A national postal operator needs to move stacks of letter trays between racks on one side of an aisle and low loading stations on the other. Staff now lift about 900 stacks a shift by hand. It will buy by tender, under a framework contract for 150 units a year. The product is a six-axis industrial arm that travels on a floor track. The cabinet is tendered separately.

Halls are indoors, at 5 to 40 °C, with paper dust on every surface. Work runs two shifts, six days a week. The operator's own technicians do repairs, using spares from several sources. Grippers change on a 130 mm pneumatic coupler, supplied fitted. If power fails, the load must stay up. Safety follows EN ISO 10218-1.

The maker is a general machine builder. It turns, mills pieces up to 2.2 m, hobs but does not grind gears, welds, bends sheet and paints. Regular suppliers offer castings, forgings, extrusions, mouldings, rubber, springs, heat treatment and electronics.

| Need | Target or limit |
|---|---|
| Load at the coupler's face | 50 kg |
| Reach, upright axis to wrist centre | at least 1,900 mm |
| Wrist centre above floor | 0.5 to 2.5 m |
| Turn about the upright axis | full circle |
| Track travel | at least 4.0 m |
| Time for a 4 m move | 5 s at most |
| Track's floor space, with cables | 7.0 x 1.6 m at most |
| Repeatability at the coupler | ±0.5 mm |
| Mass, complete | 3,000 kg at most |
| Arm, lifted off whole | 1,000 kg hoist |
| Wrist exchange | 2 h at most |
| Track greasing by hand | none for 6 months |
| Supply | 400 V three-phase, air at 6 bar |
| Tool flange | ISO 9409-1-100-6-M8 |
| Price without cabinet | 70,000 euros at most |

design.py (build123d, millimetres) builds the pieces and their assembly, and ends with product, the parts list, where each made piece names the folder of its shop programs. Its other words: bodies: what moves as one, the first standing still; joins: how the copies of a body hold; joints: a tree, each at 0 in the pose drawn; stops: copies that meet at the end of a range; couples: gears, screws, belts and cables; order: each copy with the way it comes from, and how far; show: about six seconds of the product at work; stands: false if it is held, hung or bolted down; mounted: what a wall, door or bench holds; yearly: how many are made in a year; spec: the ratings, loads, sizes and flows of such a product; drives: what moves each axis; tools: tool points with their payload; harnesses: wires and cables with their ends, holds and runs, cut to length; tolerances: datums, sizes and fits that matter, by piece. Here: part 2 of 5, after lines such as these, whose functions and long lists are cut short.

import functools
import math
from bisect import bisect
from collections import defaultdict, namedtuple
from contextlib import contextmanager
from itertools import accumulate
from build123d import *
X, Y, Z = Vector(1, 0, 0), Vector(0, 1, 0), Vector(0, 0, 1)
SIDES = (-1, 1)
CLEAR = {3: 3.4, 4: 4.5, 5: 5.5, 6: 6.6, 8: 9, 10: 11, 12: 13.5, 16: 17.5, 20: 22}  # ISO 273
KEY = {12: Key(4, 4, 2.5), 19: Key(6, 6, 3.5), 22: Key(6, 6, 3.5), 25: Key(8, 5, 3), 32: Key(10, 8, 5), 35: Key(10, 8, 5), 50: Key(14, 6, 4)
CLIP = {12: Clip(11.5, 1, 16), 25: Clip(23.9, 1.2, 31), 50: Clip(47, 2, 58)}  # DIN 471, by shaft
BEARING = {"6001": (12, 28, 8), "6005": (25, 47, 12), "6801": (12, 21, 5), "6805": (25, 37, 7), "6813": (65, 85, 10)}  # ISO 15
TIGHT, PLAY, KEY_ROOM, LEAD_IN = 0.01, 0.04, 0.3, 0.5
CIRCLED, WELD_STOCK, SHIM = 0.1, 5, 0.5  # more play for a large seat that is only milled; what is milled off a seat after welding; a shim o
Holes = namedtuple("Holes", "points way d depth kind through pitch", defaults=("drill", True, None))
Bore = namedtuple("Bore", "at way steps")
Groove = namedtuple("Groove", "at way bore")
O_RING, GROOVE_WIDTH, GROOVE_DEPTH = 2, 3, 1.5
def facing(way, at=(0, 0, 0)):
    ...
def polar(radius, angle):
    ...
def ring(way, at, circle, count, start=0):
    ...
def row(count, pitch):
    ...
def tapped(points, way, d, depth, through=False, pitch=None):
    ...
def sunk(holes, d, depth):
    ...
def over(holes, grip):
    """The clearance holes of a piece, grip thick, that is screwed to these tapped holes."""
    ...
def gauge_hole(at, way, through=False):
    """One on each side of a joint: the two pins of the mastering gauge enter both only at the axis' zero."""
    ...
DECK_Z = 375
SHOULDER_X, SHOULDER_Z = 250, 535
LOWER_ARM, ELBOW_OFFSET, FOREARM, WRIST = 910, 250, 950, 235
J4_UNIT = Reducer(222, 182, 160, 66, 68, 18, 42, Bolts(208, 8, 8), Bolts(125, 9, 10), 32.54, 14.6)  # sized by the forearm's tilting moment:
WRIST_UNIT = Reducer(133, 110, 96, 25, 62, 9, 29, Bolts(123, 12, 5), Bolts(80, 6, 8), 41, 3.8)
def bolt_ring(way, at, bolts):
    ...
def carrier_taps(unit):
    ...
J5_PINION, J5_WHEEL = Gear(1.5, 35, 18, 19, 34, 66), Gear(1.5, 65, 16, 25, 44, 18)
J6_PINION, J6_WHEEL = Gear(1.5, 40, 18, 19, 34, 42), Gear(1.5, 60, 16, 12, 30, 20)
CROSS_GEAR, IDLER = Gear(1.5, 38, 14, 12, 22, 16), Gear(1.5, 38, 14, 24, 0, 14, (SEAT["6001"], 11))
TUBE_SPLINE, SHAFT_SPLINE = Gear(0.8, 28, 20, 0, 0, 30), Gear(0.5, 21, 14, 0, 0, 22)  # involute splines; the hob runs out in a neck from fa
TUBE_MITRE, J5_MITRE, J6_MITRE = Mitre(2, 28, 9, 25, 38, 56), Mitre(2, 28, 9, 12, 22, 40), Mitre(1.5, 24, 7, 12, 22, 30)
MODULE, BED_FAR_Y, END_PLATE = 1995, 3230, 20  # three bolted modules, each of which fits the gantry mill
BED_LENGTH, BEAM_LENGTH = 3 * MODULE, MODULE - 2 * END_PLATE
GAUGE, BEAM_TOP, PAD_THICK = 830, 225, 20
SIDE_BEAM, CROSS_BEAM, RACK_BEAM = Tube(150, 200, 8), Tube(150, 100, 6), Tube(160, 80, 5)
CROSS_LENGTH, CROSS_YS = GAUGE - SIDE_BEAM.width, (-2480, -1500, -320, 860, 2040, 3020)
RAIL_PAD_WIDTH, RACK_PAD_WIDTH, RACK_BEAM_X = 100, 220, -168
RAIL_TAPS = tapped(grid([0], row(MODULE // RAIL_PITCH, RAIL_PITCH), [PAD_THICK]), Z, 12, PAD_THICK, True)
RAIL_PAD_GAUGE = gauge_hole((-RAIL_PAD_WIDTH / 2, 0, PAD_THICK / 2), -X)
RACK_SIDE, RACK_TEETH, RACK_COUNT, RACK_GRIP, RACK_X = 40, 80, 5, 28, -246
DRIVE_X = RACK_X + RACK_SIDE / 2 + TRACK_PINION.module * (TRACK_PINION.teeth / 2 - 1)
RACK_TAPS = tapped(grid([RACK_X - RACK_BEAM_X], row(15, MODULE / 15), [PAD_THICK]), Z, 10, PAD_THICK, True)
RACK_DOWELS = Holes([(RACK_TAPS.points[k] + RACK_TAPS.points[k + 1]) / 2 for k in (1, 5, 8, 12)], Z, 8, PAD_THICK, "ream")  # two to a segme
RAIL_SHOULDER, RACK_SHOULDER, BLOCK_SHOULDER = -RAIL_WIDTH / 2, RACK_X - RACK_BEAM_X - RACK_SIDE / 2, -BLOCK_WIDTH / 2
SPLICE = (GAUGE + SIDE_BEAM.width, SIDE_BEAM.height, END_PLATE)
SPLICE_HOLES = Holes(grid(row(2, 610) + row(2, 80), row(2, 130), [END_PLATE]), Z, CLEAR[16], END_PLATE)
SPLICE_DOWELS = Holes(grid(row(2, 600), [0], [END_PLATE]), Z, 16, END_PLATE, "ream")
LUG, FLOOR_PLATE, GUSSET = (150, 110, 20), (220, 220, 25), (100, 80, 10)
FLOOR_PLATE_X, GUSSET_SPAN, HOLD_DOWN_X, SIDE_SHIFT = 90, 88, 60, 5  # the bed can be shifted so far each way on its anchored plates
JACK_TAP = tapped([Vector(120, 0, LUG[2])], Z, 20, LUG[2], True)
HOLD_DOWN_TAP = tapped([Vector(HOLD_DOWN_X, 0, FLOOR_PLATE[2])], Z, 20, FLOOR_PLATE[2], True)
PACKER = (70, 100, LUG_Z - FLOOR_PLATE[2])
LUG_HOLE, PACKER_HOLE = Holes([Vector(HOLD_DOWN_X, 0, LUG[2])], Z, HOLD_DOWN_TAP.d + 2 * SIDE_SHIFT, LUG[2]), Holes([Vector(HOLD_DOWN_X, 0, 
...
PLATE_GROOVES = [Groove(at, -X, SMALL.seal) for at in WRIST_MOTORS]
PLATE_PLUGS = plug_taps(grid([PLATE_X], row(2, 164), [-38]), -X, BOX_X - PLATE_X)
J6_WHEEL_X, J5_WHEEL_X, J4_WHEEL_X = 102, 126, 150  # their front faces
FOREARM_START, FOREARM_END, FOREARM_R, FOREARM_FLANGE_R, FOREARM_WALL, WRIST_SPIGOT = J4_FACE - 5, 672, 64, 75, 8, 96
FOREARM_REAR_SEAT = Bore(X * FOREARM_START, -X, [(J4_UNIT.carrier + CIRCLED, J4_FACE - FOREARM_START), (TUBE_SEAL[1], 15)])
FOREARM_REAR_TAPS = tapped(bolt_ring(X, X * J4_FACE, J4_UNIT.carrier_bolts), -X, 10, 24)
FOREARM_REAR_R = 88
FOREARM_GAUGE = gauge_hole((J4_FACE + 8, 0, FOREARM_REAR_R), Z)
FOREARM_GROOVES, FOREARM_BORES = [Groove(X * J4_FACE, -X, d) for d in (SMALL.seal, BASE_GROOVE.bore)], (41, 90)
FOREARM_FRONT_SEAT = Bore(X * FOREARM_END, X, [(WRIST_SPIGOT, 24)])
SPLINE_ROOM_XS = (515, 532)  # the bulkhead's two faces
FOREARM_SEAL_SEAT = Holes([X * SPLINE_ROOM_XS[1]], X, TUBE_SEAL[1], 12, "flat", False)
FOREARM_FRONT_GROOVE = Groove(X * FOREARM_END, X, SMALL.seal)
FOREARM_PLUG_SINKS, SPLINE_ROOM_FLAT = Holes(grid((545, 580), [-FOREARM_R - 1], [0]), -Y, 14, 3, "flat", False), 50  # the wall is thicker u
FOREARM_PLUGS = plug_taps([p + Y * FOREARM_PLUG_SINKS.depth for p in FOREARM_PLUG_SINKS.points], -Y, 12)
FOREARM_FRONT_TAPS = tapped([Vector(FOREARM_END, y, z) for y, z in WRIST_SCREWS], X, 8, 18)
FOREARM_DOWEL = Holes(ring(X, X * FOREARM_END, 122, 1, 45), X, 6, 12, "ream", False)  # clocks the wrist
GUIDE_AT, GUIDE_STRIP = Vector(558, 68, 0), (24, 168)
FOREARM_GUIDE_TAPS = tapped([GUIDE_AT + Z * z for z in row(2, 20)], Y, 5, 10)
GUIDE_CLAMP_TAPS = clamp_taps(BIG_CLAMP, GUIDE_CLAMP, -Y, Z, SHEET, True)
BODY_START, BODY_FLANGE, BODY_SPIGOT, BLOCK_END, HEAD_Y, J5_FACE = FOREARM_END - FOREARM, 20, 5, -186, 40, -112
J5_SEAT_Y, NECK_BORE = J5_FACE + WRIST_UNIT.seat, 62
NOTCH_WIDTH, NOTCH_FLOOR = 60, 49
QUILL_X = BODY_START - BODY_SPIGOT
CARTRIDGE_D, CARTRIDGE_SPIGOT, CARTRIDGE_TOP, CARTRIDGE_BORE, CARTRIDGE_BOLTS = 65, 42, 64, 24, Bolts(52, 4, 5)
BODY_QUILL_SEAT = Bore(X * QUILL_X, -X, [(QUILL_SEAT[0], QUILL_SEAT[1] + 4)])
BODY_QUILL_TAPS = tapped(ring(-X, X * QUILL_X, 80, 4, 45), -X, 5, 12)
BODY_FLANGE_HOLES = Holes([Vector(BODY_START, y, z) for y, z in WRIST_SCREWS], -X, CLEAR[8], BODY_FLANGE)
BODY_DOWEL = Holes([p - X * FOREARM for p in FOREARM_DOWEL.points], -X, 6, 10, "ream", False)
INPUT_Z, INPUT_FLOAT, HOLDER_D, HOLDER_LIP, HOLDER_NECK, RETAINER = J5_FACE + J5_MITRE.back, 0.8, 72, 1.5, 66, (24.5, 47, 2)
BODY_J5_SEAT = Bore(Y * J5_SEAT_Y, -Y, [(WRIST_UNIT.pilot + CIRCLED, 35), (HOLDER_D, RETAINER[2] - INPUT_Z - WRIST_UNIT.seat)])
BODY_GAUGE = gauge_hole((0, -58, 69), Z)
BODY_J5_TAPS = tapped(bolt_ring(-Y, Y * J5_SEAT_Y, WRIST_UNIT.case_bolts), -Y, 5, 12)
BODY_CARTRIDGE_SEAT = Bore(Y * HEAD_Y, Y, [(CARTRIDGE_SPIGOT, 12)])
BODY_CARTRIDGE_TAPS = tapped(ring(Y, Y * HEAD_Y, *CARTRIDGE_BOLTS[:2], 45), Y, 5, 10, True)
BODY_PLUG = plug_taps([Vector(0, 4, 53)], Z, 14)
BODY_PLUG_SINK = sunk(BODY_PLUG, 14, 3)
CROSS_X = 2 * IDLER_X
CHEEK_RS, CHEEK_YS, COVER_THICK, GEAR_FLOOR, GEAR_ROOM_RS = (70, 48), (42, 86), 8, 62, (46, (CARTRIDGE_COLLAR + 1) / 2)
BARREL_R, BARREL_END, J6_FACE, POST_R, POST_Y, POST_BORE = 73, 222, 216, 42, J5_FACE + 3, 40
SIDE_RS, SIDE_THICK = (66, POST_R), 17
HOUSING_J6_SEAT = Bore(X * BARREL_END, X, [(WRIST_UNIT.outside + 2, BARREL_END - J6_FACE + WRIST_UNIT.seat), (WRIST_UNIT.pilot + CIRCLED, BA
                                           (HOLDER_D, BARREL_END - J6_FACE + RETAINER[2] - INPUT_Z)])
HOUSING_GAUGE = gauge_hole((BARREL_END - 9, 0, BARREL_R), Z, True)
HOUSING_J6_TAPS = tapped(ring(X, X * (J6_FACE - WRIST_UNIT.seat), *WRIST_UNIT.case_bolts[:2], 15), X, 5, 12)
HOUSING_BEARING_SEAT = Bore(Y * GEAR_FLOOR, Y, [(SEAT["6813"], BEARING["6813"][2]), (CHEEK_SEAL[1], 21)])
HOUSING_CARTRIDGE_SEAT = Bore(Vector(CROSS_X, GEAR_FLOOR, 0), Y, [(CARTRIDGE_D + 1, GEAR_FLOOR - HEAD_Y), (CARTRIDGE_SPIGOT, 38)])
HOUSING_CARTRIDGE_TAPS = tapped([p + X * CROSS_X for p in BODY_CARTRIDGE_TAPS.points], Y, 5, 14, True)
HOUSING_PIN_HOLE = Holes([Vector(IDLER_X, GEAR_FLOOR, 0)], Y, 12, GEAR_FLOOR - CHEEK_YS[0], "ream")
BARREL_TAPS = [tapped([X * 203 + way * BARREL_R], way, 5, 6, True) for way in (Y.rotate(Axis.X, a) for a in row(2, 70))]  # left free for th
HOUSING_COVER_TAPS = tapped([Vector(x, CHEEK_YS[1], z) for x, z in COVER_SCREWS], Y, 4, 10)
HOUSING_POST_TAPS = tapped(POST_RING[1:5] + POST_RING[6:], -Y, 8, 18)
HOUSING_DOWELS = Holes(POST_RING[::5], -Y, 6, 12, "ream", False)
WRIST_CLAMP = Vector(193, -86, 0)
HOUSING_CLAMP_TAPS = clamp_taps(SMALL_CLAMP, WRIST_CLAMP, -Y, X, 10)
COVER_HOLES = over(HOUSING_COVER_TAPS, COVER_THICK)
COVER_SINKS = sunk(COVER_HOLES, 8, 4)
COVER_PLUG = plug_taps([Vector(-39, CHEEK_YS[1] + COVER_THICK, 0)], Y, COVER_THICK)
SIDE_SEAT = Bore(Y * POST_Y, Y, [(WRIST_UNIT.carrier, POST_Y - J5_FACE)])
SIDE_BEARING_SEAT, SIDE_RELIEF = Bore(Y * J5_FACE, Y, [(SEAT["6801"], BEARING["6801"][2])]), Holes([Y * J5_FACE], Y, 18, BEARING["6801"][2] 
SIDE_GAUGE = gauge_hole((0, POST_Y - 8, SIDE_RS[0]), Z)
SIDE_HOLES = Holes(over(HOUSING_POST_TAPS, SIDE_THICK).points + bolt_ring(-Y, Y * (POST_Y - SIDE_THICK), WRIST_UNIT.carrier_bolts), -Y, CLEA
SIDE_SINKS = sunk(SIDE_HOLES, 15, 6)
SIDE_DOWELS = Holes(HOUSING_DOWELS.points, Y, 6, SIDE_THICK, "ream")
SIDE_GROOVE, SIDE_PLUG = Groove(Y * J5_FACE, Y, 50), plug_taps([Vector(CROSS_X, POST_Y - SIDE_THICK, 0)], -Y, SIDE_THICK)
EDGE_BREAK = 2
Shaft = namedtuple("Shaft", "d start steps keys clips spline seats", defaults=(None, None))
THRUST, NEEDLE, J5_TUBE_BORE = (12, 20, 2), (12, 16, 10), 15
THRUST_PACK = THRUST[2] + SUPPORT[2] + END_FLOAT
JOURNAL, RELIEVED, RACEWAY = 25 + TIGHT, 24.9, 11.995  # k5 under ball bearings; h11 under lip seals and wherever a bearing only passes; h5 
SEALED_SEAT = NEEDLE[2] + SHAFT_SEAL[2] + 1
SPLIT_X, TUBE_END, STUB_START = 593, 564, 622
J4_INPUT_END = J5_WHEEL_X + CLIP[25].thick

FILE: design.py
TUBE_BEARING_XS = (J4_INPUT_END, J4_FACE - 2 - BEARING["6805"][2])
STUB_BEARING_XS = (FOREARM + QUILL_X + 3, FOREARM - TUBE_MITRE.back - BEARING["6005"][2])
STUB_END = FOREARM - J6_MITRE.back - THRUST[2]


def spline_sizes(gear):
    """The diameters over the teeth and of the neck."""
    return gear.module * (gear.teeth + 2), round(gear.module * (gear.teeth - 2.7), 1)


def splined_front(d, gear, end):
    tip, neck = spline_sizes(gear)
    return [(d, end - gear.length), (neck, end - gear.face), (tip, end)]


def splined_rear(gear, start):
    tip, neck = spline_sizes(gear)
    return [(tip, start + gear.face), (neck, start + gear.length)]


J5_TUBE = Shaft(25, J6_WHEEL_X + THRUST[2],
                [(JOURNAL, J4_INPUT_END + BEARING["6805"][2]), (RELIEVED, TUBE_BEARING_XS[1]), (JOURNAL, J4_FACE - 2), *splined_front(RELIEVED, TUBE_SPLINE, TUBE_END)], (117,),
                (J5_WHEEL_X - J5_WHEEL.length - CLIP[25].thick, J5_WHEEL_X, TUBE_BEARING_XS[1] - CLIP[25].thick, J4_FACE - 2), (TUBE_SPLINE, 1), (NEEDLE[2], SEALED_SEAT))
J5_STUB = Shaft(25, STUB_START,
                [*splined_rear(TUBE_SPLINE, STUB_START), (RELIEVED, STUB_BEARING_XS[0]), (JOURNAL, STUB_BEARING_XS[0] + BEARING["6005"][2]), (30, STUB_BEARING_XS[1]), (JOURNAL, STUB_END)], (905,),
                (STUB_BEARING_XS[0] - CLIP[25].thick,), (TUBE_SPLINE, -1), (SEALED_SEAT, NEEDLE[2]))
J6_SHAFT = Shaft(12, 78, splined_front(RACEWAY, SHAFT_SPLINE, SPLIT_X - 1), (92,), (J6_WHEEL_X - J6_WHEEL.length - CLIP[12].thick, TUBE_END + THRUST_PACK), (SHAFT_SPLINE, 1))
J6_STUB = Shaft(12, SPLIT_X + 1, [*splined_rear(SHAFT_SPLINE, SPLIT_X + 1), (RACEWAY, FOREARM - 11)], (927,), (STUB_START - THRUST_PACK - CLIP[12].thick, FOREARM - 14.25), (SHAFT_SPLINE, -1))
CROSS_SHAFT = Shaft(12, 15, [(RACEWAY, J6_MITRE.back), (12 + TIGHT, J6_MITRE.back + BEARING["6001"][2]), (16, CARTRIDGE_TOP - BEARING["6001"][2]), (12 + TIGHT, CARTRIDGE_TOP), (RACEWAY, 84)],
                    (23, 72), (CARTRIDGE_TOP + CROSS_GEAR.length,))
DRAW_TAP = tapped([Z * CROSS_SHAFT.steps[-1][1]], Z, 4, 8)  # the cross gear is drawn on by this thread, so that no force passes the bearings
Sleeve = namedtuple("Sleeve", "spline d start end ports")  # ports: cross holes that let the grease in
J5_SLEEVE = Sleeve(TUBE_SPLINE, 32, TUBE_END - TUBE_SPLINE.length + 0.3, STUB_START + TUBE_SPLINE.length, (TUBE_END + 5, SPLIT_X, STUB_START - 5))
J6_SLEEVE = Sleeve(SHAFT_SPLINE, 17, SPLIT_X - 1 - SHAFT_SPLINE.length + 0.3, J6_STUB.start + SHAFT_SPLINE.length, (SPLIT_X,))
KEY_LENGTH = {12: 12, 25: 16}
PIN_YS, PIN_COLLAR = (45, GEAR_FLOOR, 69, 77, 81), 16

# Tool flange: ISO 9409-1-100-6-M8; z from the J6 reducer's face.
FLANGE_D, FLANGE_THICK, FLANGE_SKIRT, FLANGE_RECESS = 125, WRIST - J6_FACE, 3, (63, 6)
FLANGE_TAPS = tapped(ring(Z, Z * FLANGE_THICK, 100, 6, 15), Z, 8, 12)
FLANGE_DOWEL = Holes(ring(Z, Z * FLANGE_THICK, 100, 1, 45), Z, 8, 10, "ream", False)
FLANGE_HOLES = over(carrier_taps(WRIST_UNIT), FLANGE_THICK)
FLANGE_SINKS = sunk(FLANGE_HOLES, 14, 9)
FLANGE_GROOVE, END_CAP = Groove(Z * 0, -Z, SIDE_GROOVE.bore), (25, 5)
FLANGE_GAUGE = gauge_hole((0, FLANGE_D / 2, 12), Y)
ADAPTER, ADAPTER_SPIGOT, ADAPTER_WEB, COUPLER, COUPLER_SOCKET, COUPLER_WEB = (146, 16), 5, 10, (130, 30), 8, 10
# The stem is a spool: its foot lies sunk in the adapter under the flange's own six screws, its head in the coupler under six M10. Friction alone holds 900 N m at each
STEM, STEM_FOOT, STEM_HEAD, STEM_FILLET = (44, 92), (120, 10), (80, 15), 3
ADAPTER_HOLES = over(FLANGE_TAPS, ADAPTER_WEB)
ADAPTER_DOWEL = Holes([p + Z * ADAPTER_WEB for p in FLANGE_DOWEL.points], Z, 8, ADAPTER_WEB, "ream")
STEM_HOLES, STEM_FOOT_DOWEL = (holes._replace(points=[Vector(p.X, p.Y, 0) for p in holes.points], way=-Z, depth=STEM_FOOT[1]) for holes in (ADAPTER_HOLES, ADAPTER_DOWEL))
STEM_TAPS = tapped(ring(Z, Z * STEM[1], 63, 6, 15), Z, 10, STEM_HEAD[1], True)
STEM_HEAD_DOWEL = Holes(ring(Z, Z * STEM[1], 63, 1, 45), Z, 6, STEM_HEAD[1], "ream")


# ================================================================ sketches and features
UP = (Align.CENTER, Align.CENTER, Align.MIN)
DOWN = (Align.CENTER, Align.CENTER, Align.MAX)


def outline(plane, corners):
    """A sketch through corners (u, v) or (u, v, radius)."""
    with BuildSketch() as sketch:
        area = sum(a[0] * b[1] - a[1] * b[0] for a, b in zip(corners, [*corners[1:], corners[0]]))
        Polygon(*[c[:2] for c in corners][::1 if area > 0 else -1], align=None)
        for u, v, radius in (c for c in corners if len(c) == 3):
            fillet(sketch.vertices().sort_by_distance((u, v, 0))[0], radius)
    return plane * sketch.sketch


def oblong(plane, width, height, radius):
    return outline(plane, [(u * width / 2, v * height / 2, radius) for u, v in ((-1, -1), (1, -1), (1, 1), (-1, 1))])


def teardrop(plane, radii, span):
    """Two circles, span apart along u, and their tangents."""
    angle = math.degrees(math.acos((radii[0] - radii[1]) / span))
    (u0, v0), (u1, v1) = polar(radii[0], angle), polar(radii[1], angle)
    with BuildSketch() as sketch:
        with BuildLine():
            ThreePointArc((u0, v0), (-radii[0], 0), (u0, -v0))
            Line((u0, -v0), (span + u1, -v1))
            ThreePointArc((span + u1, -v1), (span + radii[1], 0), (span + u1, v1))
            Line((span + u1, v1), (u0, v0))
        make_face()
    return plane * sketch.sketch


def spin(corners, way=Z, at=(0, 0, 0), mode=Mode.ADD):
    """Revolves corners (along, radius) or (along, radius, fillet) about the line through at."""
    plane = Plane(origin=at, x_dir=way, z_dir=way.cross(facing(way).x_dir))
    return revolve(outline(plane, corners), Axis(at, way), mode=mode)


def rod(d, start, end, way=Z, at=(0, 0, 0), mode=Mode.ADD):
    with Locations(facing(way, Vector(at) + way * start)):
        Cylinder(d / 2, end - start, align=UP, mode=mode)


def block(xs, ys, zs, mode=Mode.ADD):
    with Locations((min(xs), min(ys), min(zs))):
        Box(*(abs(b - a) for a, b in (xs, ys, zs)), align=Align.MIN, mode=mode)


def pilot_hole(holes):
    """Diameter and depth of the drill that goes before a tap or reamer."""
    if holes.kind == "tap":
        return round(holes.d - holes.pitch + 0.01, 1), holes.depth + 3 * holes.pitch
    return holes.d - 0.2, holes.depth + 2 * (holes.kind == "ream")


def drill(*groups):
    for holes in groups:
        with Locations(*[facing(holes.way, p) for p in holes.points]):
            Cylinder(holes.d / 2, holes.depth, align=DOWN, mode=Mode.SUBTRACT)
            if holes.kind in ("tap", "ream") and not holes.through:
                d, depth = pilot_hole(holes)
                Cylinder(d / 2, depth, align=DOWN, mode=Mode.SUBTRACT)


def bore(*bores):
    """Each step has a lead-in at its mouth."""
    for at, way, steps in bores:
        corners, top = [(0, 0)], 0
        for d, depth in steps:
            corners += [(-top, d / 2 + LEAD_IN), (-top - LEAD_IN, d / 2), (-depth, d / 2)]
            top = depth
        spin(corners + [(-top, 0)], way, at, Mode.SUBTRACT)


def groove(*grooves):
    for at, way, d in grooves:
        inside, outside = ((d + O_RING) / 2 + r for r in row(2, GROOVE_WIDTH))
        spin([(0, inside), (0, outside), (-GROOVE_DEPTH, outside), (-GROOVE_DEPTH, inside)], way, at, Mode.SUBTRACT)


def stepped(steps, start=0, inside=False, edge=LEAD_IN):
    """Corners (z, r) of a turned face from (diameter, end) steps, with its outer corners chamfered."""
    corners, turn = [], 1 if inside else -1
    for k, (d, end) in enumerate(steps):
        r = d / 2
        proud = [not 0 <= n < len(steps) or turn * (steps[n][0] - d) / 2 > edge + 0.3 for n in (k - 1, k + 1)]
        corners += [(start, r + turn * edge), (start + edge, r)] if proud[0] and d else [(start, r)]
        corners += [(end - edge, r), (end, r + turn * edge)] if proud[1] and d else [(end, r)]
        start = end
    return corners


def turned(outside, inside=None):
    spin(outside + (inside or [(outside[0][0], 0), (outside[-1][0], 0)])[::-1])


def key_top(d):
    return d / 2 - KEY[d].sunk + KEY[d].height


def keyway(d, start, end):
    block((0, key_top(d) + KEY_ROOM), row(2, KEY[d].width), (start, end), Mode.SUBTRACT)


def key_sketch(d, middle, length):
    with BuildSketch(Plane.YZ.offset(d / 2 - KEY[d].sunk)) as sketch:
        with Locations((0, middle)):
            SlotOverall(length, KEY[d].width, rotation=90)
    return sketch.sketch


def hexagon(z, flats):
    return outline(Plane.XY.offset(z), [polar(flats / math.sqrt(3), 60 * k) for k in range(6)])


def half_tooth(module, teeth, radius, thinned):
    """Half the angle that a 20 degree involute tooth takes up at this radius."""
    pressure = math.radians(20)
    roll = math.acos(min(module * teeth / 2 * math.cos(pressure) / radius, 1))
    return math.degrees((math.pi / 2 - thinned) / teeth + math.tan(pressure) - pressure - math.tan(roll) + roll)


def spur_sketch(gear):
    radii = [gear.module * (gear.teeth / 2 + h) for h in (-1.25, -0.8, -0.3, 0.3, 1)]
    edges = []
    for k in range(gear.teeth):
        middle, step = 360 * k / gear.teeth, 360 / gear.teeth
        rise, fall, following = ([polar(r, a + s * half_tooth(gear.module, gear.teeth, r, gear.thinned)) for r in radii] for a, s in ((middle, -1), (middle, 1), (middle + step, -1)))
        edges += [Edge.make_spline([Vector(p) for p in rise]), Edge.make_three_point_arc(rise[-1], polar(radii[-1], middle), fall[-1]),
                  Edge.make_spline([Vector(p) for p in fall[::-1]]), Edge.make_three_point_arc(fall[0], polar(radii[0], middle + step / 2), following[0])]
    return Face(Wire(edges))


def splined_bore(gear):
    """The corners of the broach for a sleeve that slides on this spline."""
    radii = [gear.module * (gear.teeth / 2 + h) for h in (-0.9, -0.4, 0.1, 0.6, 1.15)]
    return [polar(r, 360 * k / gear.teeth + s * half_tooth(gear.module, gear.teeth, r, -gear.thinned)) for k in range(gear.teeth) for s in SIDES for r in radii[::-s]]


def section(x, y0, y1, half_depth, fullness):
    """A full, rounded outline across X that leans in from z = 0 by the draft."""
    y, half, lean, edges = (y0 + y1) / 2, (y1 - y0) / 2, half_depth * math.tan(math.radians(DRAFT)), []
    for high in (half_depth, -half_depth):
        turns = [k * math.pi / 400 for k in range(401)]
        rise = [abs(math.sin(t)) ** (2 / fullness) if 0 < k < 400 else 0 for k, t in enumerate(turns)]
        fine = [Vector(x, y + (half - lean * r) * math.copysign(abs(math.cos(t)) ** (2 / fullness), math.cos(t)), high * r) for t, r in zip(turns, rise)]
        run = [0, *accumulate((b - a).length for a, b in zip(fine, fine[1:]))]
        spots = [(bisect(run, run[-1] * k / 12) - 1, run[-1] * k / 12) for k in range(1, 12)]
        points = [fine[0], *(fine[i] + (fine[i + 1] - fine[i]) * ((s - run[i]) / (run[i + 1] - run[i])) for i, s in spots), fine[-1]]
        ways = [Vector(0, -lean, way * high).normalized() * (run[-1] / 12) for way in (1, -1)]
        edges.append(Edge.make_spline(points, ways, parameters=list(range(13)), scale=False))
    return Wire(edges)


def flowing(rows, wall=0, count=14):
    """A smooth solid through rows, at even steps on curves that never overshoot them; with wall, the room inside."""
    rows = [(x, y0 + wall, y1 - wall, half - wall, n) for x, y0, y1, half, n in rows]
    rates = [[(v - u) / (b[0] - a[0]) for u, v in zip(a, b)] for a, b in zip(rows, rows[1:])]
    slopes = [rates[0], *([2 * p * q / (p + q) if p * q > 0 else 0 for p, q in zip(a, b)] for a, b in zip(rates, rates[1:])), rates[-1]]
    sections = []
    for i in range(count):
        x = rows[0][0] + (rows[-1][0] - rows[0][0]) * i / (count - 1)
        k = min(bisect([r[0] for r in rows], x), len(rows) - 1) - 1
        h = rows[k + 1][0] - rows[k][0]
        t = (x - rows[k][0]) / h
        sections.append(section(*((1 + 2 * t) * (1 - t) ** 2 * a + t * (1 - t) ** 2 * h * p + t * t * (3 - 2 * t) * b + t * t * (t - 1) * h * q for a, b, p, q in zip(rows[k], rows[k + 1], slopes[k], slopes[k + 1]))))
    return Solid.make_loft(sections)


def gear_case_corners(inset):
    """(y, z, radius) round the three wrist pinions."""
    radius = max(BOX_CORNER - inset, 6)
    half = [(BOX_KEEL - inset / 2, BOX_BOTTOM + inset), (BOX_HALF - inset, BOX_KNEE + inset / 3), (BOX_HALF - inset, BOX_TOP - inset)]
    return [(y, z, radius) for y, z in half] + [(-y, z, radius) for y, z in half[::-1]]


def gear_case(x, inset):
    return outline(Plane.YZ.offset(x), gear_case_corners(inset))


# ================================================================ castings: each is its skin, less its room, less the machining
def panel_boss():
    half = STOP_POST_X + STOP_POST[0]
    side = [(half + 5, 0), (half, STOP_POST_Z + STOP_POST[2] / 2, 6)]
    return outline(Plane.XZ.offset(-PANEL_Y), side + [(-c[0], *c[1:]) for c in side[::-1]])


def base_window():
    return oblong(facing(Y, (0, PANEL_Y, PANEL_Z)), *WINDOW, 12)


@functools.cache
def base_skin():
    with BuildPart() as skin:
        extrude(oblong(Plane.XY, FOOT_SQUARE, FOOT_SQUARE, FOOT_CORNER), FOOT_THICK, taper=DRAFT)
        fillet(skin.edges().group_by(Axis.Z)[-1], 2)
        spin([(0, 0), (0, DRUM_FOOT_R), (DRUM_HEIGHT, DRUM_TOP_R, 6), (DRUM_HEIGHT, 0)])
        fillet(skin.edges(Select.NEW).filter_by(GeomType.CIRCLE), 3)
        extrude(panel_boss(), 90)
    return skin.part


@functools.cache
def base_room():
    with BuildPart() as room:
        low, high, lip = DRUM_FOOT_R - DRUM_WALL, DRUM_TOP_R - DRUM_WALL, LEDGE_AT.Z
        spin([(0, 0), (0, DRUM_MOUTH_R), (lip, DRUM_MOUTH_R), (lip + 8, low, 8), (BULKHEAD_Z + 2, high + 2, 10), (BULKHEAD_Z + 2, 165), (BULKHEAD_Z, 140), (BULKHEAD_Z, 0)])
        spin([(J1_FACE + 5, 0), (J1_FACE + 5, 138), (J1_FACE - 2, 146), (J1_FACE - 2, high + 2, 10), (DRUM_HEIGHT - 32, high, 8), (DRUM_HEIGHT - 10, DRUM_LIP_R), (DRUM_HEIGHT, DRUM_LIP_R), (DRUM_HEIGHT, 0)])
        extrude(oblong(facing(Y, (0, 150, PANEL_Z)), WINDOW[0] + 10, WINDOW[1] + 10, 14), PANEL_Y - 150 - 20)
        extrude(base_window(), -22)
        block((-DRUM_FOOT_R, LEDGE_END), [LEDGE_AT.Y + y for y in row(2, LEDGE_WIDTH)], (0, lip), Mode.SUBTRACT)
    return room.part


def make_base():
    with BuildPart() as base:
        add(base_skin())
        add(base_room(), mode=Mode.SUBTRACT)
        bore(BASE_SEAT)
        extrude(oblong(facing(-Y, ZERO_AT), *ZERO_FLAT), 10, mode=Mode.SUBTRACT)
        drill(BASE_CARRIER_HOLES, BASE_CARRIER_SINKS, BASE_FOOT_HOLES, BASE_FOOT_SINKS, BASE_DOWELS, PANEL_TAPS, ZERO_TAPS, BASE_DRAIN, BASE_DRAIN_SINK, BASE_EARTH_TAP)
        drill(BASE_STAY_HOLES, BASE_STAY_SINKS, BASE_POST_TAPS, BASE_POST_DOWELS, BASE_GAUGE_SPOT, BASE_GAUGE, *BASE_EYES)
        groove(BASE_GROOVE)
    return base.part


MOTOR_DECK = [(-198, 0), (-194, -150, 20), (-120, -204, 60), (-35, -243, 25), (48, -100, 25), (52, 0), (-44, 78, 8), (-102, 78, 8), (-105, 0)]


@functools.cache
def turret_skin():
    with BuildPart() as skin:
        spin([(TURRET_Z, 0), (TURRET_Z, TURRET_R), (TURRET_RIM, TURRET_R, 5), (TURRET_RIM + 4, 224, 8), (TURRET_TOP - 18, 158, 25), (TURRET_TOP - 4, 0)])
        cheek = outline(Plane.XZ, [(50, 400), (76, 580), (SHOULDER_X, 560), (330, 385), (206, 322), (100, 322)])
        extrude(cheek, 78, taper=4)
        extrude(cheek, -72, taper=4)
        spin([(J2_RIM - 4, 0), (J2_RIM - 4, SHOULDER_R + 9, 5), (260, SHOULDER_R + 16), (260, 0)], Y, SHOULDER, Mode.SUBTRACT)  # clears the lower arm
        spin([(SHOULDER_BACK, 0), (SHOULDER_BACK, 148, 12), (-55, SHOULDER_R + 1, 110), (0, SHOULDER_R + 3), (J2_RIM, SHOULDER_R), (J2_RIM, 0)], Y, SHOULDER)
        extrude(outline(Plane.XY.offset(TURRET_TOP), MOTOR_DECK), TURRET_Z - TURRET_TOP)
        rod(104, TURRET_TOP - 30, TURRET_TOP)
        end, root, width = TRAY_LUG
        extrude(outline(Plane.XY.offset(TURRET_Z), [(root - 2, -width / 2), (root, 0), (root - 2, width / 2), (end + 2, width / 2, 10), (end, 0), (end + 2, -width / 2, 10)]), TRAY_Z - TURRET_Z)
        reach, root, tip, height = J1_FINGER
        extrude(outline(Plane.XY.offset(TURRET_Z), [(210, -root / 2), (reach - 1, -tip / 2, 12), (reach, 0), (reach - 1, tip / 2, 12), (210, root / 2)]), height)
        low, high = J2_LEDGES
        extrude(outline(Plane.XZ, [*low, (low[1][0], TURRET_Z), (210, TURRET_Z), (210, low[0][1])]), SEAM - J2_RIM)
        ear = outline(Plane.XZ, [*high, (78, 560), (110, 580)])
        extrude(ear, SEAM - J2_RIM, taper=1)
        extrude(ear, 8, taper=1)
    return skin.part


@functools.cache
def turret_room():
    with BuildPart() as room:
        spin([(TURRET_Z, 0), (TURRET_Z, J1_ROOM / 2), (342, J1_ROOM / 2, 3), (346, 164, 6), (368, 164, 12), (TURRET_TOP - 34, 134, 18), (TURRET_TOP - 26, 0)])
        rod(PINION_ROOM, TURRET_Z + 36, TURRET_TOP - 16, at=(J1_MOTOR.X, J1_MOTOR.Y, 0))
        floor = J2_MOTOR_Y + J2_WALL
        spin([(floor, 0), (floor, 116, 6), (floor - 9, 126, 6), (floor - 9, 156, 14), (-5, 166, 14), (-1, 128), (14, 128), (14, 0)], Y, SHOULDER)
    return room.part


@functools.cache
def turret_pocket():
    with BuildPart() as pocket:  # lightens the skirt
        extrude(outline(Plane.XY.offset(TURRET_Z), [(-183, -40), (-181, -143, 8), (-114, -191), (-41, -225, 12), (-5, -170)]), 112)
        rod(PINION_ROOM + 24, TURRET_Z, TURRET_TOP, at=(J1_MOTOR.X, J1_MOTOR.Y, 0), mode=Mode.SUBTRACT)
        spin([(TURRET_Z, 0), (TURRET_Z, 182), (372, 182), (TURRET_TOP, 128), (TURRET_TOP, 0)], mode=Mode.SUBTRACT)
        revolve(outline(Plane.XZ.rotated((0, 0, -85)), [(180, TURRET_Z), (216, TURRET_Z), (208, 334), (180, 374, 6)]), Axis.Z, 272)
    return pocket.part

def make_turret():
    with BuildPart() as turret:
        add(turret_skin())
        add(turret_room(), mode=Mode.SUBTRACT)
        add(turret_pocket(), mode=Mode.SUBTRACT)
        bore(TURRET_J1_SEAT, TURRET_SEAL_SEAT, TURRET_MOTOR_SEAT, TURRET_J2_SEAT, TURRET_J2_MOTOR_SEAT)
        drill(TURRET_J1_TAPS, TURRET_MOTOR_TAPS, TURRET_J2_TAPS, TURRET_J2_MOTOR_TAPS, TURRET_J2_PLUGS, TURRET_J1_PLUG, TRAY_TAPS)
        drill(TURRET_STAY_TAPS, TURRET_STOP_TAP, TURRET_STOP_SINK, *TURRET_GAUGES, *TURRET_EYES)
        groove(TURRET_MOTOR_GROOVE, TURRET_J2_GROOVE)
    return turret.part


def stop_lug():
    """On the lower arm, level with its rim at J2."""
    return outline(Plane.XZ.offset(-J2_RIM - SEAM), [(160, 50), (197, 0), (193, -143, 24), (95, -143)])


@functools.cache
def lower_arm_skin():
    with BuildPart() as skin:
        extrude(stop_lug(), -60)
        extrude(outline(Plane.YZ, [(J2_RIM, 60), (130, 60), (132, 0), (128, -150), (J2_RIM, -150)]), 200, mode=Mode.INTERSECT)  # draft
        rod(J3_STOP_BOSS, *J3_STOP_YS, Y, ELBOW - X * J3_STOP_R)
        add(flowing(ARM_ROWS))
        spin([(J2_RIM + SEAM, 0), (J2_RIM + SEAM, SHOULDER_R), (190, SHOULDER_R - 2, 220), (J2_HUB_Y, 134, 12), (J2_HUB_Y, 0)], Y)
        spin([(J3_RIM + SEAM, 0), (J3_RIM + SEAM, ELBOW_R), (J3_HUB_Y, ELBOW_R - 6, 14), (J3_HUB_Y, 0)], Y, ELBOW)
        (x, y, z), half = ARM_PLUG_SINK.points[0], ARM_PLUG_BOSS / 2
        extrude(outline(Plane.XZ.offset(-y), [(x - half - 2, z + 30), (x - half, z - half, half - 1), (x + half, z - half, half - 1), (x + half + 2, z + 30)]), 70, dir=-Y)
        width, height = ARM_PAD
        for at in ARM_CLAMPS:
            side = [(width / 2 - 3, at.Z - height / 2, 10), (width / 2, 0), (width / 2 - 3, at.Z + height / 2, 10)]
            extrude(outline(facing(-Y, (at.X, at.Y, 0)), side + [(-c[0], *c[1:]) for c in side[::-1]]), 40)
    return skin.part


@functools.cache
def lower_arm_room():
    with BuildPart() as room:
        add(flowing([(60, 120, 270, 110, 3.5), (150, 118, 290, 132, 4), *ARM_ROWS[2:6], (775, 206, 291, 116, 4)], ARM_WALL))
        spin([(J2_WEB_Y + 4, 0), (J2_WEB_Y + 4, 62, 8), (J2_FLOOR_Y, 72, 4), (J2_FLOOR_Y, 110, 4), (J2_WEB_Y, 124, 8), (J2_WEB_Y, SHOULDER_R - 10, 12),
              (188, SHOULDER_R - 11, 200), (J2_HUB_Y - 18, 131, 8), (J2_HUB_Y - 18, J2_MOUTH / 2), (J2_HUB_Y, J2_MOUTH / 2), (J2_HUB_Y, 0)], Y)
        extrude(oblong(facing(X, (750, 261, 0)), 32, 60, 10), 85)  # the core's window
        rod(J3_STOP_BOSS, *J3_STOP_YS, Y, ELBOW - X * J3_STOP_R, Mode.SUBTRACT)
        d, depth = ARM_EYE_BOSS
        spin([(0, 0), (0, d / 2), (-depth, d / 4, 6), (-depth, 0)], Z, ARM_EYE_AT, Mode.SUBTRACT)
    return room.part


def make_lower_arm():
    with BuildPart() as arm:
        add(lower_arm_skin())
        add(lower_arm_room(), mode=Mode.SUBTRACT)
        bore(ARM_J2_SEAT, ARM_J3_SEAT, ARM_J3_RECESS)
        drill(ARM_J2_HOLES, ARM_J2_SINKS, ARM_J3_HOLES, ARM_J2_COVER_TAPS, ARM_J3_COVER_TAPS, *ARM_CLAMP_TAPS, *ARM_STOP_TAPS, *ARM_GAUGES)
        drill(*ARM_EYE, ARM_PLUG_SINK, ARM_PLUG, ARM_DRAIN)
        groove(ARM_J2_GROOVE, ARM_J3_GROOVE)
    return arm.part


@functools.cache
def elbow_skin():
    with BuildPart() as skin:
        loft([gear_case(BOX_X, BOX_STEP), gear_case(BOX_END, BOX_STEP + 3)])
        fillet(skin.edges().group_by(Axis.X)[-1], 10)
        spin([(BOX_END - 20, 0), (BOX_END - 20, 88), (BOX_END - 6, 95), (BOX_END - 3, STRAP_Z), (BOX_END - 3, NOSE_R, 2), (NOSE_END, NOSE_R), (NOSE_END, 0)], X)
        for y, z in BOX_RIBS:
            spin([(BOX_X, 0), (BOX_X, 14.5), (136, 13, 10), (136, 0)], X, (0, y, z))
        for (inner, outer), back in zip(J3_LEDGES, ((24, -4), (4, 22))):
            heel = tuple(Vector(*inner) + Vector(*back) * 2 - (Vector(*outer) - Vector(*inner)) * 0.4)[:2]
            extrude(outline(Plane.XZ.offset(-J3_LEDGE_YS[1]), [inner, outer, (outer[0] + back[0], outer[1] + back[1], 8), heel]), J3_LEDGE_YS[1] - J3_LEDGE_YS[0])
        spin([(J3_MOTOR_Y, 0), (J3_MOTOR_Y, J3_MOTOR_PAD / 2), (J3_MOTOR_Y + 5, 123, 10), (150, ELBOW_R, 80), (J3_RIM, ELBOW_R), (J3_RIM, 0)], Y, J3_AT)
        web = [(0, [(120, -125), (140, -112), (180, -135), (180, -240), (116, -240), (122, -180)]),
               (BOX_X + 2, [(86, -128), (137, -48), (180, -135), (180, -262), (110, -262), (106, -186)]),
               (BOX_X + 8, [(52, -120), (126, -38), (180, -134), (180, -262), (110, -262), (106, -186)]),
               (135, [(50, -118), (126, -36), (170, -130), (170, -258), (104, -258), (96, -190)]),
               (WEB_END, [(42, -76), (90, -30), (128, -74), (128, -122), (76, -130), (56, -104)])]
        loft([outline(Plane.YZ.offset(x), [(*c, 9) for c in corners]) for x, corners in web], ruled=True)
        extrude(oblong(facing(Y.rotate(Axis.X, WEB_LEAN), WEB_RECESS_AT).offset(6), *WEB_RECESS), -13, taper=15, mode=Mode.SUBTRACT)
        extrude(outline(Plane.XY.offset(STRAP_Z), [(BOX_X, -80), (BOX_END - 6, -77, 6), (BOX_END - 6, 85, 6), (BOX_X, 88)]), -12)
    return skin.part


@functools.cache
def elbow_room():
    with BuildPart() as room:
        loft([gear_case(BOX_X, BOX_STEP + BOX_WALL), gear_case(BOX_END - 9, BOX_STEP + BOX_WALL + 1)])
        fillet(room.edges().group_by(Axis.X)[-1], 5)
        rod(NOSE_BORE, BOX_END - 20, NOSE_END, X)
        rod(J4_UNIT.pilot - 6, NOSE_END - ELBOW_J4_SEAT.steps[0][1] + 3, NOSE_END, X)
        floor = J3_MOTOR_Y + J3_WALL
        spin([(floor, 0), (floor, 108, 6), (138, 114, 6), (142, 102), (152, 102), (152, 0)], Y, J3_AT)
    return room.part


@functools.cache
def elbow_pocket():
    with BuildPart() as pocket:  # hollows the web from its inner side
        rows = [(94, [(62, -142), (117, -77), (155, -138), (155, -156), (62, -160)]),
                (132, [(60, -142), (117, -77), (156, -150), (156, -205), (60, -205)]),
                (165, [(60, -140), (112, -88), (134, -112), (134, -160), (60, -160)])]
        loft([outline(Plane.YZ.offset(x), [(*c, 5) for c in corners]) for x, corners in rows], ruled=True)
    return pocket.part


def make_elbow_housing():
    with BuildPart() as housing:
        add(elbow_skin())
        add(elbow_room(), mode=Mode.SUBTRACT)
        add(elbow_pocket(), mode=Mode.SUBTRACT)
        bore(ELBOW_J3_SEAT, ELBOW_MOTOR_SEAT, ELBOW_J4_SEAT)
        drill(ELBOW_J3_TAPS, ELBOW_MOTOR_TAPS, ELBOW_PLUGS, ELBOW_J4_TAPS, ELBOW_PLATE_TAPS, ELBOW_DOWELS, ELBOW_STRAP_TAPS, *ELBOW_GAUGES, *ELBOW_EYE)
        groove(ELBOW_MOTOR_GROOVE)
    return housing.part


@functools.cache
def forearm_skin():
    with BuildPart() as skin:
        spin([(FOREARM_START, 0), (FOREARM_START, FOREARM_REAR_R), (262, FOREARM_REAR_R, 20), (296, FOREARM_FLANGE_R, 20), (320, FOREARM_FLANGE_R, 4), (326, FOREARM_R + 1, 6),
              (590, FOREARM_R - 1, 150), (655, FOREARM_FLANGE_R, 40), (FOREARM_END, FOREARM_FLANGE_R), (FOREARM_END, 0)], X)
        extrude(oblong(facing(Y, GUIDE_AT - Y * 12), 28, 42, 6), 12, taper=5)
        fillet(skin.edges(Select.NEW), BLEND)
    return skin.part


@functools.cache
def forearm_room():
    with BuildPart() as room:
        inside, (rear, front) = FOREARM_R - FOREARM_WALL, FOREARM_BORES
        back, face = SPLINE_ROOM_XS
        bulkhead = [(back, inside, 5), (back, rear / 2), (face - 6, rear / 2), (face, rear / 2 + 6), (face, 33, 3), (back + FOREARM_WALL, 37, 4), (back + FOREARM_WALL, inside, 5)]  # its cast funnel leads the seal in
        spin([(FOREARM_START, 0), (FOREARM_START, rear / 2), (260, rear / 2, 3), (262, 50, 6), (280, 51, 6), (292, inside + 6, 8), (326, inside, 20), *bulkhead,
              (610, inside - 1, 20), (644, front / 2, 10), (FOREARM_END, front / 2), (FOREARM_END, 0)], X)
        for s in SIDES:
            block((back + 1, FOREARM_END), (s * SPLINE_ROOM_FLAT, s * FOREARM_R), row(2, FOREARM_R), Mode.SUBTRACT)
    return room.part


def make_forearm():
    with BuildPart() as forearm:
        add(forearm_skin())
        add(forearm_room(), mode=Mode.SUBTRACT)
        bore(FOREARM_REAR_SEAT, FOREARM_FRONT_SEAT)
        drill(FOREARM_REAR_TAPS, FOREARM_FRONT_TAPS, FOREARM_GUIDE_TAPS, FOREARM_DOWEL, FOREARM_GAUGE, FOREARM_SEAL_SEAT, FOREARM_PLUG_SINKS, FOREARM_PLUGS)
        groove(*FOREARM_GROOVES, FOREARM_FRONT_GROOVE)
    return forearm.part


@functools.cache
def wrist_body_skin():
    with BuildPart() as skin:
        spin([(QUILL_X, 0), (QUILL_X, FOREARM_FLANGE_R), (-260, FOREARM_FLANGE_R, 4), (-250, 67, 8), (BLOCK_END - 6, 65, 10), (BLOCK_END + 2, 38), (BLOCK_END + 2, 0)], X)
        add(flowing([(BLOCK_END - 10, -46, 46, 46, 2.2), (-130, -42, 42, 42, 2.4), (-75, -39, 39, 45, 2.8), (0, -37, 37, 48, 3)], count=8))
        spin([(J5_SEAT_Y, 0), (J5_SEAT_Y, 69), (-44, 68, 8), (-32, 52, 8), (HEAD_Y, 51, 4), (HEAD_Y, 0)], Y)
        fillet(skin.edges(Select.NEW).filter_by_position(Axis.X, -80, -10), BLEND)
    return skin.part


@functools.cache
def wrist_body_room():
    with BuildPart() as room:
        spin([(QUILL_X, 0), (QUILL_X, NECK_BORE / 2), (-246, NECK_BORE / 2), (-238, 40, 5), (-208, 40, 5), (-196, NECK_BORE / 2), (-10, NECK_BORE / 2), (-10, 0)], X)
        spin([(J5_SEAT_Y, 0), (J5_SEAT_Y, HOLDER_NECK / 2), (-34, HOLDER_NECK / 2), (-28, 40, 4), (HEAD_Y - 8, 40, 5), (HEAD_Y - 8, 0)], Y)
    return room.part


def screw_pocket(way):
    """The floor of the pocket for two of the flange's screws."""
    start, end = BODY_START + BODY_FLANGE, BLOCK_END + 16
    return oblong(facing(way, X * (start + end) / 2 + way * NOTCH_FLOOR), end - start, NOTCH_WIDTH, 5.5)


def make_wrist_body():
    with BuildPart() as body:
        add(wrist_body_skin())
        add(wrist_body_room(), mode=Mode.SUBTRACT)
        spigot = (WRIST_SPIGOT - PLAY) / 2
        spin([(QUILL_X, spigot - LEAD_IN), (QUILL_X + LEAD_IN, spigot), (BODY_START, spigot), (BODY_START, 80), (QUILL_X, 80)], X, mode=Mode.SUBTRACT)
        for way in (Y, -Y, Z, -Z):
            extrude(screw_pocket(way), 30, mode=Mode.SUBTRACT)
        bore(BODY_QUILL_SEAT, BODY_J5_SEAT, BODY_CARTRIDGE_SEAT)
        drill(BODY_QUILL_TAPS, BODY_FLANGE_HOLES, BODY_J5_TAPS, BODY_CARTRIDGE_TAPS, BODY_PLUG, BODY_PLUG_SINK, BODY_DOWEL, BODY_GAUGE)
    return body.part


@functools.cache
def wrist_housing_skin():
    with BuildPart() as skin:
        extrude(teardrop(facing(Y, Y * CHEEK_YS[0]), CHEEK_RS, CROSS_X), CHEEK_YS[1] - CHEEK_YS[0])
        extrude(outline(Plane.YZ, [(CHEEK_YS[0], 0), (CHEEK_YS[0] + 2, 80), (30, 80), (30, -80), (CHEEK_YS[0] + 2, -80)]), 200, both=True, mode=Mode.SUBTRACT)  # draft
        spin([(73, 0), (76, 36, 14), (100, 56, 40), (150, 62, 8), (156, BARREL_R, 5), (BARREL_END, BARREL_R), (BARREL_END, 0)], X)
        spin([(POST_Y, 0), (POST_Y, POST_R), (-20, POST_R), (0, 30), (0, 0)], Y, X * CROSS_X)
        fillet(skin.edges(Select.NEW), BLEND)
        spin([(0, 0), (0, 30), (20, POST_R), (GEAR_FLOOR, POST_R), (GEAR_FLOOR, 0)], Y, X * CROSS_X)  # walls in the cartridge's seat
        extrude(outline(facing(-Y, Y * WRIST_CLAMP.Y), [(BARREL_END, -12), (BARREL_END, 12), (164, 12, 4), (163, 0), (164, -12, 4)]), -22)
    return skin.part


@functools.cache
def wrist_housing_room():
    with BuildPart() as room:
        spin([(POST_Y, 0), (POST_Y, POST_BORE / 2), (-80, POST_BORE / 2), (-66, 31, 8), (HEAD_Y - 12, 31, 4), (HEAD_Y - 12, 0)], Y, X * CROSS_X)
        spin([(CROSS_X, 0), (CROSS_X, 24), (CROSS_X + 22, HOLDER_NECK / 2), (160, HOLDER_NECK / 2), (160, 0)], X)
    return room.part


def gear_room():
    return teardrop(facing(Y, Y * GEAR_FLOOR), GEAR_ROOM_RS, CROSS_X)


def make_wrist_housing():
    with BuildPart() as housing:
        add(wrist_housing_skin())
        add(wrist_housing_room(), mode=Mode.SUBTRACT)
        extrude(gear_room(), 30, mode=Mode.SUBTRACT)
        bore(HOUSING_J6_SEAT, HOUSING_BEARING_SEAT, HOUSING_CARTRIDGE_SEAT)
        drill(HOUSING_J6_TAPS, HOUSING_CARTRIDGE_TAPS, HOUSING_PIN_HOLE, HOUSING_COVER_TAPS, HOUSING_POST_TAPS, HOUSING_DOWELS, HOUSING_CLAMP_TAPS, HOUSING_GAUGE, *BARREL_TAPS)
    return housing.part


# ================================================================ milled plates and covers
def plate_slot():
    with BuildSketch(facing(-X, PLATE_PINS[0])) as sketch:
        SlotOverall(*PLATE_SLOT)
    return sketch.sketch


def make_motor_plate():
    with BuildPart() as plate:
        extrude(gear_case(PLATE_X, 0), BOX_X - PLATE_X)
        chamfer(plate.edges().group_by(Axis.X)[0], EDGE_BREAK)
        bore(*PLATE_SEATS)
        drill(PLATE_HOLES, PLATE_SINKS, PLATE_DOWEL, PLATE_PLUGS, *PLATE_MOTOR_TAPS)
        extrude(plate_slot(), PLATE_X - BOX_X, mode=Mode.SUBTRACT)
        groove(*PLATE_GROOVES)
    return plate.part


def make_wrist_cover():
    with BuildPart() as cover:
        extrude(teardrop(facing(Y, Y * CHEEK_YS[1]), CHEEK_RS, CROSS_X), COVER_THICK)
        chamfer(cover.edges().group_by(Axis.Y)[-1], EDGE_BREAK)
        drill(COVER_HOLES, COVER_SINKS, COVER_PLUG)
    return cover.part


def make_wrist_side():
    with BuildPart() as side:
        extrude(teardrop(facing(-Y, Y * POST_Y), SIDE_RS, CROSS_X), SIDE_THICK)
        chamfer(side.edges().group_by(Axis.Y)[0], EDGE_BREAK)
        bore(SIDE_SEAT, SIDE_BEARING_SEAT)
        drill(SIDE_HOLES, SIDE_SINKS, SIDE_DOWELS, SIDE_PLUG, SIDE_GAUGE, SIDE_RELIEF)
        groove(SIDE_GROOVE)
    return side.part


def round_cover(cover):
    with BuildPart() as disc:
        rod(cover.d, 0, cover.thick)
        drill(Holes(bolt_ring(Z, Z * cover.thick, cover.bolts), Z, CLEAR[cover.bolts.d], cover.thick))
    return disc.part


def make_shoulder_cover():
    return round_cover(SHOULDER_COVER)


def make_elbow_cover():
    return round_cover(ELBOW_COVER)


# ================================================================ bed and carriage
def beam(tube, length, holes):
    with BuildPart() as box:
        extrude(oblong(Plane.XZ, tube.width, tube.height, 2 * tube.wall), length / 2, both=True)
        extrude(oblong(Plane.XZ, tube.width - 2 * tube.wall, tube.height - 2 * tube.wall, tube.wall), length / 2, both=True, mode=Mode.SUBTRACT)
        drill(holes)
    return box.part


def flat(size, *holes, x=0):
    with BuildPart() as bar:
        with Locations((x, 0)):
            Box(*size, align=UP)
        drill(*holes)
    return bar.part


def make_side_beam():
    return beam(SIDE_BEAM, BEAM_LENGTH, BEAM_EARTH_TAP)


def make_cross_beam():
    return beam(CROSS_BEAM, CROSS_LENGTH, CROSS_VENT)


def make_rack_beam():
    return beam(RACK_BEAM, BEAM_LENGTH, RACK_VENT)


def make_chain_rest():
    return beam(REST, REST_LENGTH, REST_TAPS)


def make_glide_pad():
    with BuildPart() as pad:
        Box(*GLIDE_PAD, align=UP)
        chamfer(pad.edges().group_by(Axis.Z)[-1], EDGE_BREAK)
        drill(GLIDE_HOLES, GLIDE_SINKS)
    return pad.part


def shouldered(size, shoulder, *holes, way=Z):
    """A flat bar whose face toward way is milled down, all but a shoulder on its left."""
    width, length, thick = size
    with BuildPart() as bar:
        Box(*size, align=UP)
        block((-width / 2, shoulder), row(2, length), (thick, thick + WELD_STOCK) if way == Z else (-WELD_STOCK, 0))
        drill(*holes)
    return bar.part


def make_rail_pad():
    return shouldered((RAIL_PAD_WIDTH, MODULE, PAD_THICK), RAIL_SHOULDER, RAIL_TAPS, RAIL_PAD_GAUGE)


def make_rack_pad():
    return shouldered((RACK_PAD_WIDTH, MODULE, PAD_THICK), RACK_SHOULDER, RACK_TAPS, RACK_DOWELS, CAM_TAPS)


def make_splice_plate():
    return flat(SPLICE, SPLICE_HOLES, SPLICE_DOWELS)


def make_packer():
    return flat(PACKER, PACKER_HOLE, x=HOLD_DOWN_X)


def bed_end_corners():
    top, ear = BED_END[1], BUFFER_Z - BED_END_Z + 26
    half = [(BED_END[0] / 2, 0), (BED_END[0] / 2, top), (BUFFER_X + BUFFER_EAR / 2, top), (BUFFER_X + BUFFER_EAR / 2, ear, 15), (BUFFER_X - BUFFER_EAR / 2, ear, 15), (BUFFER_X - BUFFER_EAR / 2, top)]
    return half + [(-c[0], *c[1:]) for c in half[::-1]]

def make_bed_end():
    with BuildPart() as plate:
        extrude(outline(Plane.XY, bed_end_corners()), BED_END[2])
        drill(BUFFER_TAPS)
    return plate.part


def make_foot_lug():
    return flat(LUG, JACK_TAP, LUG_HOLE, x=LUG[0] / 2)


GUSSET_CORNERS = [(0, 0), (GUSSET[0], 0), (GUSSET[0], 12), (12, GUSSET[1]), (0, GUSSET[1])]


def make_gusset():
    with BuildPart() as gusset:
        extrude(outline(Plane.XY, GUSSET_CORNERS), GUSSET[2])
    return gusset.part


def make_floor_plate():
    return flat(FLOOR_PLATE, HOLD_DOWN_TAP, ANCHOR_HOLES, x=FLOOR_PLATE_X)


def make_limit_cam():
    return flat(CAM, CAM_HOLES, CAM_SINKS)


def make_deck():
    with BuildPart() as deck:
        with Locations((0, CARRIAGE_Y)):
            Box(*DECK, align=DOWN)
        with Locations(*[(0, CARRIAGE_Y + y) for y in row(2, DECK[1] - DECK_LAND)]):
            Box(DECK[0], DECK_LAND, WELD_STOCK, align=UP)
        for at, d in DECK_OPENINGS:
            rod(d, -DECK[2], 0, at=at, mode=Mode.SUBTRACT)
        drill(DECK_BLOCK_HOLES, DECK_BLOCK_SINKS, DECK_BASE_TAPS, DECK_DOWELS, DECK_DRIVE_TAPS, DECK_SWITCH_TAP, DECK_BRACKET_TAPS, DECK_CLAMP_TAPS)
        drill(DECK_LUBRICATOR_TAPS, DECK_FELT_TAP, DECK_GAUGE, *DECK_LINE_TAPS)
    return deck.part


def make_runner():
    return flat(RUNNER, RUNNER_HOLES, *grease_ways(1))


def make_datum_runner():
    return shouldered(RUNNER, BLOCK_SHOULDER, RUNNER_HOLES, *grease_ways(-1), way=-Z)


def make_apron():
    return flat(APRON)


def make_striker():
    return flat(STRIKER)


def guard_notch():
    """Where the rack passes, on the guard's lower end."""
    edge, width = RACK_X + RACK_SIDE / 2 + GUARD_GAP - DRIVE_X, 36
    return oblong(facing(-Z, X * (edge - width / 2)), width, GUARD_D, 11)


def make_pinion_guard():
    with BuildPart() as guard:
        rod(GUARD_D, 0, GUARD_HEIGHT)
        rod(GUARD_D - 2 * GUARD_WALL, 0, GUARD_HEIGHT, mode=Mode.SUBTRACT)
        extrude(guard_notch(), -RACK_SIDE, mode=Mode.SUBTRACT)
    return guard.part


DRIVE_SEAT = Bore(Z * DRIVE_PLATE[2], Z, [(GEARBOX_PILOT + CIRCLED, DRIVE_PLATE[2] + 0.5)])


def make_drive_plate():
    with BuildPart() as plate:
        extrude(oblong(Plane.XY, *DRIVE_PLATE[:2], 10), DRIVE_PLATE[2])
        with BuildSketch():
            with Locations(*DRIVE_SLOTS):
                SlotOverall(*DRIVE_SLOT)
        extrude(amount=DRIVE_PLATE[2], mode=Mode.SUBTRACT)
        bore(DRIVE_SEAT)
        drill(GEARBOX_TAPS)
    return plate.part


# ================================================================ sheet metal
INNER, OUTER = BEND_RADIUS, BEND_RADIUS + SHEET


def make_trough():
    with BuildPart() as trough:
        x, top = TROUGH[0] / 2, TROUGH[2]
        half = [(x, 0, OUTER), (x, top), (x - SHEET, top), (x - SHEET, SHEET, INNER)]
        extrude(outline(Plane.XZ, half + [(-c[0], *c[1:]) for c in half[::-1]]), TROUGH[1] / 2, both=True)
        drill(TROUGH_CHAIN_TAPS)
        with Locations(*TROUGH_ANCHORS.points):
            CounterSinkHole(TROUGH_ANCHORS.d / 2, SUNK_HEAD / 2, SHEET, 90)
    return trough.part


def make_chain_bracket():
    with BuildPart() as bracket:
        (tab, web, shelf), rise = BRACKET_XS, DECK_Z - SHELF_Z
        zed = [(tab, rise), (web, rise, INNER), (web, 0, OUTER), (shelf, 0), (shelf, SHEET), (web + SHEET, SHEET, INNER), (web + SHEET, rise + SHEET, OUTER), (tab, rise + SHEET)]
        extrude(outline(Plane.XZ, zed), -BRACKET_YS[2])
        extrude(outline(Plane.XY, BRACKET_OUTLINE), rise + SHEET, mode=Mode.INTERSECT)
        drill(BRACKET_CHAIN_TAPS, BRACKET_HOLES)
    return bracket.part


TRAY_HOLES = Holes([Vector(p.X, p.Y, SHEET) for p in TRAY_TAPS.points], Z, CLEAR[10], SHEET)


def make_cable_tray():
    with BuildPart() as tray:
        back, front = min(y for x, y in TRAY_OUTLINE), max(y for x, y in TRAY_OUTLINE)
        angle = [(back, 0), (front - SHEET, 0, INNER), (front - SHEET, -TRAY_LIP), (front, -TRAY_LIP), (front, SHEET, OUTER), (back, SHEET)]
        extrude(outline(Plane.YZ, angle), min(x for x, y in TRAY_OUTLINE))
        extrude(outline(Plane.XY, TRAY_OUTLINE), TRAY_LIP, both=True, mode=Mode.INTERSECT)
        drill(TRAY_HOLES, *TRAY_CLAMP_TAPS)
    return tray.part


def make_elbow_strap():
    with BuildPart() as strap:
        (x0, x1), end = [STRAP_X + x for x in row(2, STRAP_WIDTH)], STRAP_SIDE[0][1]
        near, far = ([(s * STRAP_Y, STRAP_Z, STRAP_BEND), (s * STRAP_Y, z), (s * (STRAP_Y + SHEET), z), (s * (STRAP_Y + SHEET), STRAP_Z + SHEET, STRAP_BEND + SHEET)] for s, z in ((1, end), (-1, STRAP_TAIL)))
        extrude(outline(Plane.YZ.offset(x0), near + far[::-1]), STRAP_WIDTH)
        extrude(outline(Plane.XY.offset(STRAP_Z), STRAP_TOP), SHEET)
        extrude(outline(Plane.XZ.offset(-STRAP_Y), STRAP_SIDE + [(x0, end)]), -SHEET)
        drill(over(ELBOW_STRAP_TAPS, SHEET), STRAP_CLAMP_TAPS, STRAP_HOSE_TAPS, STRAP_LOOP_TAPS)
    return strap.part


def make_guide_strip():
    with BuildPart() as strip:
        extrude(oblong(facing(Y, GUIDE_AT + Z * (GUIDE_STRIP[1] / 2 - 20)), *GUIDE_STRIP, 4), SHEET)
        drill(over(FOREARM_GUIDE_TAPS, SHEET), GUIDE_CLAMP_TAPS)
    return strip.part


def stay_corners(stay):
    """(x, z) of the upright above its foot: a post with a flag for the clamp."""
    (far, near), (reach, half) = stay.foot, STAY_HEAD
    tip = math.copysign(reach, -near)
    return [(near, stay.height - half, 6), (tip, stay.height - half, 4), (tip, stay.height + half, 4), (far, stay.height + half, 10)]


def stay_taps(stay):
    return clamp_taps(SMALL_CLAMP, (0, STAY_Y, stay.height), -Y, X, SHEET, True)


BASE_STAY_TAPS = tapped(stay_screws(BASE_STAY), -Z, 6, SHEET, True)
TURRET_STAY_HOLES = Holes(stay_screws(TURRET_STAY), -Z, CLEAR[6], SHEET)


def cable_stay(stay, holes):
    with BuildPart() as angle:
        (far, near), top = stay.foot, stay.height + STAY_HEAD[1]
        ell = [(STAY_TOE, 0), (STAY_Y, 0, OUTER), (STAY_Y, top), (STAY_Y + SHEET, top), (STAY_Y + SHEET, SHEET, INNER), (STAY_TOE, SHEET)]
        extrude(outline(Plane.YZ, ell), abs(far), both=True)
        extrude(outline(Plane.XZ, [(far, 0), (near, 0), *stay_corners(stay)]), -STAY_TOE, mode=Mode.INTERSECT)
        drill(holes, stay_taps(stay))
    return angle.part


def make_base_stay():
    return cable_stay(BASE_STAY, BASE_STAY_TAPS)


def make_turret_stay():
    return cable_stay(TURRET_STAY, TURRET_STAY_HOLES)


def dog_notch(side):
    """What is milled away on one side of the dog's blade."""
    height = DRUM_HEIGHT - STOP_ROD_Z
    return oblong(facing(Y, (side * (DOG_BLADE + DOG_HUB[1]) / 2, 0, STOP_ROD_Z + (DOG_HUB[1] + height) / 2)), DOG_HUB[1], height, DOG_FILLET)


def make_stop_dog():
    with BuildPart() as dog:
        block(row(2, DOG_HUB[0]), row(2, DOG_DEPTH), (STOP_ROD_Z - DOG_HUB[1] / 2, DRUM_HEIGHT))
        for s in SIDES:
            extrude(dog_notch(s), DOG_DEPTH, both=True, mode=Mode.SUBTRACT)
        bore(DOG_BORE)
    return dog.part
